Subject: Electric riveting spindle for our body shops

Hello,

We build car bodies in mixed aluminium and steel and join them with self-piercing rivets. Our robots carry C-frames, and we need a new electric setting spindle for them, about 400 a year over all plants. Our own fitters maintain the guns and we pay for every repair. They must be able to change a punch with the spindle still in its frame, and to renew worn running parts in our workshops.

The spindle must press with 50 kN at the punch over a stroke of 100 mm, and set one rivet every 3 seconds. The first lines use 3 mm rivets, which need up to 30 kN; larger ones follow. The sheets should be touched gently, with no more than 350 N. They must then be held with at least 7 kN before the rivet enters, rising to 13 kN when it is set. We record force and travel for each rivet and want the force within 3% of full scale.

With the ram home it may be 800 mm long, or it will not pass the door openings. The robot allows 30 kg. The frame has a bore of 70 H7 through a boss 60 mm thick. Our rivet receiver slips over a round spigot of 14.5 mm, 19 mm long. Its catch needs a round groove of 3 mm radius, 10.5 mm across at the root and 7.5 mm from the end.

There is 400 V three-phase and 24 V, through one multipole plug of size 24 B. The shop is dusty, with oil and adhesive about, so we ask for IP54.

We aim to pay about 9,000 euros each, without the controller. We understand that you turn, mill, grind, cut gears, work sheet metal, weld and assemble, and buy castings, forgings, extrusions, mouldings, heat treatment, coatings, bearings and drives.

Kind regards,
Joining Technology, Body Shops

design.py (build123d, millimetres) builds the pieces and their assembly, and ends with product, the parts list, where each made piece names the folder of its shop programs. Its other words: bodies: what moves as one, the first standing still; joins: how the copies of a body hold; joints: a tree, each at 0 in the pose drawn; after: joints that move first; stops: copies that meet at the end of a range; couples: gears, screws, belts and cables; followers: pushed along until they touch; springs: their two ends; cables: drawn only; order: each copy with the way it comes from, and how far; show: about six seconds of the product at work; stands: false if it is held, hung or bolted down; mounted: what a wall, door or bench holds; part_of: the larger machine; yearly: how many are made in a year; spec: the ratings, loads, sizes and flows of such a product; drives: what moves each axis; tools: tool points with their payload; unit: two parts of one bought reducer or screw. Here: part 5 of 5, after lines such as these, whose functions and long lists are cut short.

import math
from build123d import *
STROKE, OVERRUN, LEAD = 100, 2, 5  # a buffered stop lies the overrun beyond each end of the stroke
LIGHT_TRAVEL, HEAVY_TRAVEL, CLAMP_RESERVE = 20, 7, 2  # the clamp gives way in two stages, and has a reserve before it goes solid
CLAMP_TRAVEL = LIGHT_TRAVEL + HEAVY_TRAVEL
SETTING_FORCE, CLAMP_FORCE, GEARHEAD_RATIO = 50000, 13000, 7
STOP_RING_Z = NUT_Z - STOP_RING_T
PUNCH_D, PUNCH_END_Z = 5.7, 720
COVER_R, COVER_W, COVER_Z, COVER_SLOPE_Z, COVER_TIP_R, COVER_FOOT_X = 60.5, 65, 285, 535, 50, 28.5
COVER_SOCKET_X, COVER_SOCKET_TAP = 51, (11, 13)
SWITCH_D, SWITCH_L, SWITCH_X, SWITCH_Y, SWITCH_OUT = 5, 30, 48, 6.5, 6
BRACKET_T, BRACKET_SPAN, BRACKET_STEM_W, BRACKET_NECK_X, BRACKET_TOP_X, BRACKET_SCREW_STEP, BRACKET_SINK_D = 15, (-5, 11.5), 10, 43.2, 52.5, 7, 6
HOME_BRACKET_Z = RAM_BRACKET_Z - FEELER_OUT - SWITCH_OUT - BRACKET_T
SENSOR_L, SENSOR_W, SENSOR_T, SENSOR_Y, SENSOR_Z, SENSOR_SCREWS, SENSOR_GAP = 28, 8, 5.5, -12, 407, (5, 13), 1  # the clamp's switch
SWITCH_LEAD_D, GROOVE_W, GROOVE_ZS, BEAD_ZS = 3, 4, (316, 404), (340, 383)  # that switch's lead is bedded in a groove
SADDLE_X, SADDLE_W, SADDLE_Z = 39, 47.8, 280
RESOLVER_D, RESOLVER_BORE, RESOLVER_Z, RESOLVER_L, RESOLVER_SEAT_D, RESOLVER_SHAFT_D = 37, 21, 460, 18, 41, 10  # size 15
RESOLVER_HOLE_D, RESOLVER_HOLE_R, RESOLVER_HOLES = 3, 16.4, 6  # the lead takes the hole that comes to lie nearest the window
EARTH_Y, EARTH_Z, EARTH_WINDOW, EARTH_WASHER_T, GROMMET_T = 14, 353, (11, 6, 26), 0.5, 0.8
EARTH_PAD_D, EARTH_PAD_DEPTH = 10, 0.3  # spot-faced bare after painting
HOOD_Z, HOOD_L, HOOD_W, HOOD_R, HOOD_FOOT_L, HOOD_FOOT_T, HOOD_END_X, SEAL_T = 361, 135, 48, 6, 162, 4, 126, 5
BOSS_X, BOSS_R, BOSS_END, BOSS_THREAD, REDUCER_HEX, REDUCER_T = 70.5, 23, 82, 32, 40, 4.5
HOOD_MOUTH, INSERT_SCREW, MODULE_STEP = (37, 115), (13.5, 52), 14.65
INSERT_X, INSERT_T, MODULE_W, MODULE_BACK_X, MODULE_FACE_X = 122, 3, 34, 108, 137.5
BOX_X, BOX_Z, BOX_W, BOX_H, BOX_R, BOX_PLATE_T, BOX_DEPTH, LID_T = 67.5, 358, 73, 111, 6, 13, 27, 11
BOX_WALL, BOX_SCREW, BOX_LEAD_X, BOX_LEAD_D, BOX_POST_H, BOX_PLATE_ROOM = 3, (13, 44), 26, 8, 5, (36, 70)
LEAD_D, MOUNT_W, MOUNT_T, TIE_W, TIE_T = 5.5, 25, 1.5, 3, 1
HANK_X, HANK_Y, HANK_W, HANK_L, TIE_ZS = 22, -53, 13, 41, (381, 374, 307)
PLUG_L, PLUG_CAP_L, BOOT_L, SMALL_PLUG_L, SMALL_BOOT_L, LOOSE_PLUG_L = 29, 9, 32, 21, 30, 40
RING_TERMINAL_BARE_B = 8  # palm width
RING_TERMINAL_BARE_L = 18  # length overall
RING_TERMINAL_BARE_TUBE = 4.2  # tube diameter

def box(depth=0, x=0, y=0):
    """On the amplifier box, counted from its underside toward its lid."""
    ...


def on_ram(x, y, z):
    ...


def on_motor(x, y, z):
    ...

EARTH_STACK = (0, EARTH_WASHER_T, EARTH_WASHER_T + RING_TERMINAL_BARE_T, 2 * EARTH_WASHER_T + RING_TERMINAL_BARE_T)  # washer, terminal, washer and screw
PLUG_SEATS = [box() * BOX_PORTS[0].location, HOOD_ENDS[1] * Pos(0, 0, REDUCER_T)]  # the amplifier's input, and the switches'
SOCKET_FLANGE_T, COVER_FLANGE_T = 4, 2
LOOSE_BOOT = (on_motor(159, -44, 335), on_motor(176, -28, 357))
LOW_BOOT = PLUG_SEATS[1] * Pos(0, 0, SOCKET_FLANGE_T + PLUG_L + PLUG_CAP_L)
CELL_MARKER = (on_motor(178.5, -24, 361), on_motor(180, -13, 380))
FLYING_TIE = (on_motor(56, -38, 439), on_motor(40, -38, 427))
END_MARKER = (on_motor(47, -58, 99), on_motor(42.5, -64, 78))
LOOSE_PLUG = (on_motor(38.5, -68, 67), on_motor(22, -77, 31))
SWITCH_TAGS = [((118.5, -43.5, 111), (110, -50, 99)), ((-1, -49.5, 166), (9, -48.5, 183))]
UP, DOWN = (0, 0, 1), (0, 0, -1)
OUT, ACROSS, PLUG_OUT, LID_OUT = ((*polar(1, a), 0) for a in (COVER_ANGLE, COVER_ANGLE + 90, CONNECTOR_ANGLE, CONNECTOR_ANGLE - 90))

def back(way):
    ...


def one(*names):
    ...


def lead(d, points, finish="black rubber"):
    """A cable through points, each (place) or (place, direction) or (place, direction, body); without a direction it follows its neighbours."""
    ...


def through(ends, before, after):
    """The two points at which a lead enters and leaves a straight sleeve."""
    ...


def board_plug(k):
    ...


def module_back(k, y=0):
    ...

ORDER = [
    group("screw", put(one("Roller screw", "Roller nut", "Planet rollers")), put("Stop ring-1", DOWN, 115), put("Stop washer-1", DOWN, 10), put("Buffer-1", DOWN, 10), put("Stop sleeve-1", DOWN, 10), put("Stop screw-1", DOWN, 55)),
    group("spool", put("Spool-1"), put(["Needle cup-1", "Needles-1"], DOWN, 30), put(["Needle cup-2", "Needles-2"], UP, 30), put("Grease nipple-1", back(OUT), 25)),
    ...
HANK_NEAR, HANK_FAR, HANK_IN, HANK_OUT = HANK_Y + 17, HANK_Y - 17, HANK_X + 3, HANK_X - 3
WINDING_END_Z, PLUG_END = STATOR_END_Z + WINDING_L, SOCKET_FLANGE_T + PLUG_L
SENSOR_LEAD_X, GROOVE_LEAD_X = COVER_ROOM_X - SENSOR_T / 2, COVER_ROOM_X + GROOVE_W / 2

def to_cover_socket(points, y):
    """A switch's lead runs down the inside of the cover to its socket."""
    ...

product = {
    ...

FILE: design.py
    # Supplies, all fused in the controller's cabinet and led through the multipole connector.
    #   Servo drive, 3 x 400 V, 3.2 A rated and 24 A peak: power module 1 (40 A), three 2.5 mm2 leads to the winding; earth from the insert's frame to its own screw in the casing.
    #   Drive's feedback input: thermistor on power module 2; resolver (7 V, 10 kHz) on signal module 1. Against overload the drive cuts the motor off, by its I2t model and at 130 C in the winding.
    #   24 V, 0.3 A: signal module 2 feeds the amplifier (90 mA) and takes its force signal; the board's 10 V, 30 mA feeds the load cell by the lead whose plug goes on the socket block.
    #   Signal module 3 serves the feed tube's two switches at the upper socket; signal module 4 the home and clamp switches, by the lower socket and the lead to the sensor cover.
    #   The clamp switch shows at home that the clamp has come out again. The sheet's face is read off the resolver where the cups butt and the load cell steps to 8 kN.
    # There is no holding brake and no fan. The stop button has the drive brake the motor, which stops the ram from full speed in 0.5 mm, and then takes its torque off on two channels (safe stop 1).
    # Without mains the drive shorts the winding. The home switch and the resolver set the ends of the stroke, and off the sheet the drive gives a third of its current; the buffer takes what runs on.
    "cables": [
        lead(LEAD_D, [(tuple((PLUG_SEATS[1] * Pos(0, 0, PLUG_END)).position), DOWN), (tuple((LOW_BOOT * Pos(0, 0, BOOT_L - 4)).position), DOWN), (143, -22, 170), (131.5, -31, 140),
                      *through(SWITCH_TAGS[0], -9, 9), (95, -56, 85), (74, -61, 72), (52, -64, 67), (30, -65, 66.5), (11, -62, 70), (-4, -58, 82), (-14, -53.5, 104), (-15, -51.5, 128), (-11, -50.5, 146),
                      *through(SWITCH_TAGS[1], -9, 9), (18, -46.5, 200), (on_ram(COVER_SOCKET_X, 0, COVER_Z - COVER_FLANGE_T - SMALL_PLUG_L - SMALL_BOOT_L), UP), (on_ram(COVER_SOCKET_X, 0, COVER_Z - COVER_FLANGE_T - SMALL_PLUG_L), UP)]),
        lead(LEAD_D, [*((tuple((PLUG_SEATS[0] * Pos(0, 0, length)).position), PLUG_OUT) for length in (PLUG_END, PLUG_END + PLUG_CAP_L - 2)), *through(LOOSE_BOOT, 2, BOOT_L - 4), *through(CELL_MARKER, 3, 22),
                      *(on_motor(*p) for p in ((176, -6, 400), (164, -6, 422), (148, -12, 439), (129, -22, 451), (110, -30, 455.5), (89, -35, 454), (72, -37.5, 448.5))), *through(FLYING_TIE, -3, 3), on_motor(35, -37.5, 419),
                      (on_motor(HANK_IN, HANK_NEAR, 390), DOWN), (on_motor(HANK_IN, HANK_NEAR, TIE_ZS[2]), DOWN), (on_motor(HANK_IN, HANK_NEAR, 293), DOWN), (on_motor(HANK_IN, HANK_Y, 276), LID_OUT), (on_motor(HANK_IN, HANK_FAR, 293), UP),
                      (on_motor(HANK_IN, HANK_FAR, 390), UP), on_motor(HANK_X, HANK_Y, 407), (on_motor(HANK_OUT, HANK_NEAR, 390), DOWN), (on_motor(HANK_OUT, HANK_NEAR, 296), DOWN),
                      *(on_motor(*p) for p in ((26, -34, 266), (34, -38, 236), (41, -42, 193), (46.5, -48, 150), (48.5, -53.5, 120))), *through(END_MARKER, 0, 22), *through(LOOSE_PLUG, 0, 8)]),
        *(lead(3, [(on_motor(20, y, WINDING_END_Z), UP), (on_motor(34, y, WINDING_END_Z + 14), PLUG_OUT), (on_motor(55, y, WINDING_END_Z + 14), PLUG_OUT), module_back(0, 2.3 * y)], colour)
          for y, colour in ((-4, "brown plastic"), (0, "black plastic"), (4, "grey plastic"))),
        lead(1.5, [(on_motor(20, 6.5, WINDING_END_Z), UP), (on_motor(31, 6.5, WINDING_END_Z + 12), PLUG_OUT), (on_motor(55, 6.5, WINDING_END_Z + 12), PLUG_OUT), module_back(1, 9)], "white plastic"),
        lead(3, [(on_motor(SADDLE_X - EARTH_PAD_DEPTH + EARTH_STACK[1] + RING_TERMINAL_BARE_TUBE / 2, EARTH_Y, EARTH_Z + RING_TERMINAL_BARE_L - RING_TERMINAL_BARE_B / 2), UP), on_motor(50, EARTH_Y + 1, 382), on_motor(66, EARTH_Y + 1, 410),
                 (on_motor(100, 5, HOOD_Z + INSERT_SCREW[1] - 1), PLUG_OUT), (on_motor(INSERT_X, 5, HOOD_Z + INSERT_SCREW[1] - 1), PLUG_OUT)], "green plastic"),
        lead(2.5, [(on_motor(RESOLVER_HOLE_R, 0, RESOLVER_Z), DOWN), (on_motor(RESOLVER_HOLE_R, 0, 424), DOWN), (on_motor(RESOLVER_HOLE_R + 12, 0, 412), PLUG_OUT), (on_motor(48, 0, 412), PLUG_OUT),
                   on_motor(72, 14, 398), on_motor(88, 14, 376), module_back(2, 10)], "grey plastic"),
        lead(3, [board_plug(0), (tuple(box(25, BOX_LEAD_X - 7, 2).position), PLUG_OUT), (tuple(box(14, BOX_LEAD_X, 0).position), back(LID_OUT)), (on_motor(BOX_X + BOX_LEAD_X, -19, BOX_Z), back(LID_OUT)), module_back(3, -5)], "grey plastic"),
        lead(3, [board_plug(1), (tuple(box(25, 17, -23).position), PLUG_OUT), (tuple((PLUG_SEATS[0] * Pos(0, 0, -8)).position), PLUG_OUT)], "grey plastic"),
        lead(3, [(on_motor(BOSS_X, 0, HOOD_Z + BOSS_END + REDUCER_T - 8), DOWN), (on_motor(BOSS_X, -1, 428), DOWN), on_motor(BOSS_X + 1, -13, 402), on_motor(BOSS_X + 4, -10, 360), module_back(4)], "grey plastic"),
        lead(3, [(on_motor(BOSS_X, 0, HOOD_Z - BOSS_END - REDUCER_T + 8), UP), (on_motor(BOSS_X, 0, 298), UP), module_back(5)], "grey plastic"),
        to_cover_socket([(SWITCH_X, SWITCH_Y, HOME_BRACKET_Z + BRACKET_T + SWITCH_OUT - SWITCH_L)], 2),
        to_cover_socket([(x, SENSOR_Y, z) for x, z in ((SENSOR_LEAD_X, SENSOR_Z), (GROOVE_LEAD_X, BEAD_ZS[1] + 1), (GROOVE_LEAD_X, BEAD_ZS[0] - 1), (SENSOR_LEAD_X + 0.5, GROOVE_ZS[0] + 4))], -2),
    ],
    "order": ORDER,
    "show": [
        {"move": {"ram": STROKE - CLAMP_TRAVEL}, "seconds": 1.6}, {"move": {"ram": STROKE - HEAVY_TRAVEL, "light clamp": -LIGHT_TRAVEL}, "seconds": 0.8},
        {"move": {"ram": STROKE, "heavy clamp": -HEAVY_TRAVEL}, "seconds": 0.8}, {"move": {"ram": STROKE - HEAVY_TRAVEL, "heavy clamp": 0}, "seconds": 0.5},
        {"move": {"ram": STROKE - CLAMP_TRAVEL, "light clamp": 0}, "seconds": 0.7}, {"move": {"ram": 0}, "seconds": 1.6},
    ],
    "stands": False,
    "mounted": one("Nose"),  # the ring nut draws up against the C-frame, which is not part of the spindle
    "spec": {
        "size": [None, None, PUNCH_END_Z], "grams": 23400, "ip": 54, "volts": 400,
        "work": [{"drive": "rotor", "by": "motor", "out": "ram", "travel": STROKE, "newtons": SETTING_FORCE + CLAMP_FORCE, "rated": 12300}],
        "loads": [{"on": "Punch-1", "newtons": SETTING_FORCE, "way": DOWN, "at": [0, 0, PUNCH_END_Z]}, {"on": "Nut housing-1", "newtons": SETTING_FORCE + CLAMP_FORCE, "way": DOWN, "at": [0, 0, STOP_RING_Z]}],
    },
}
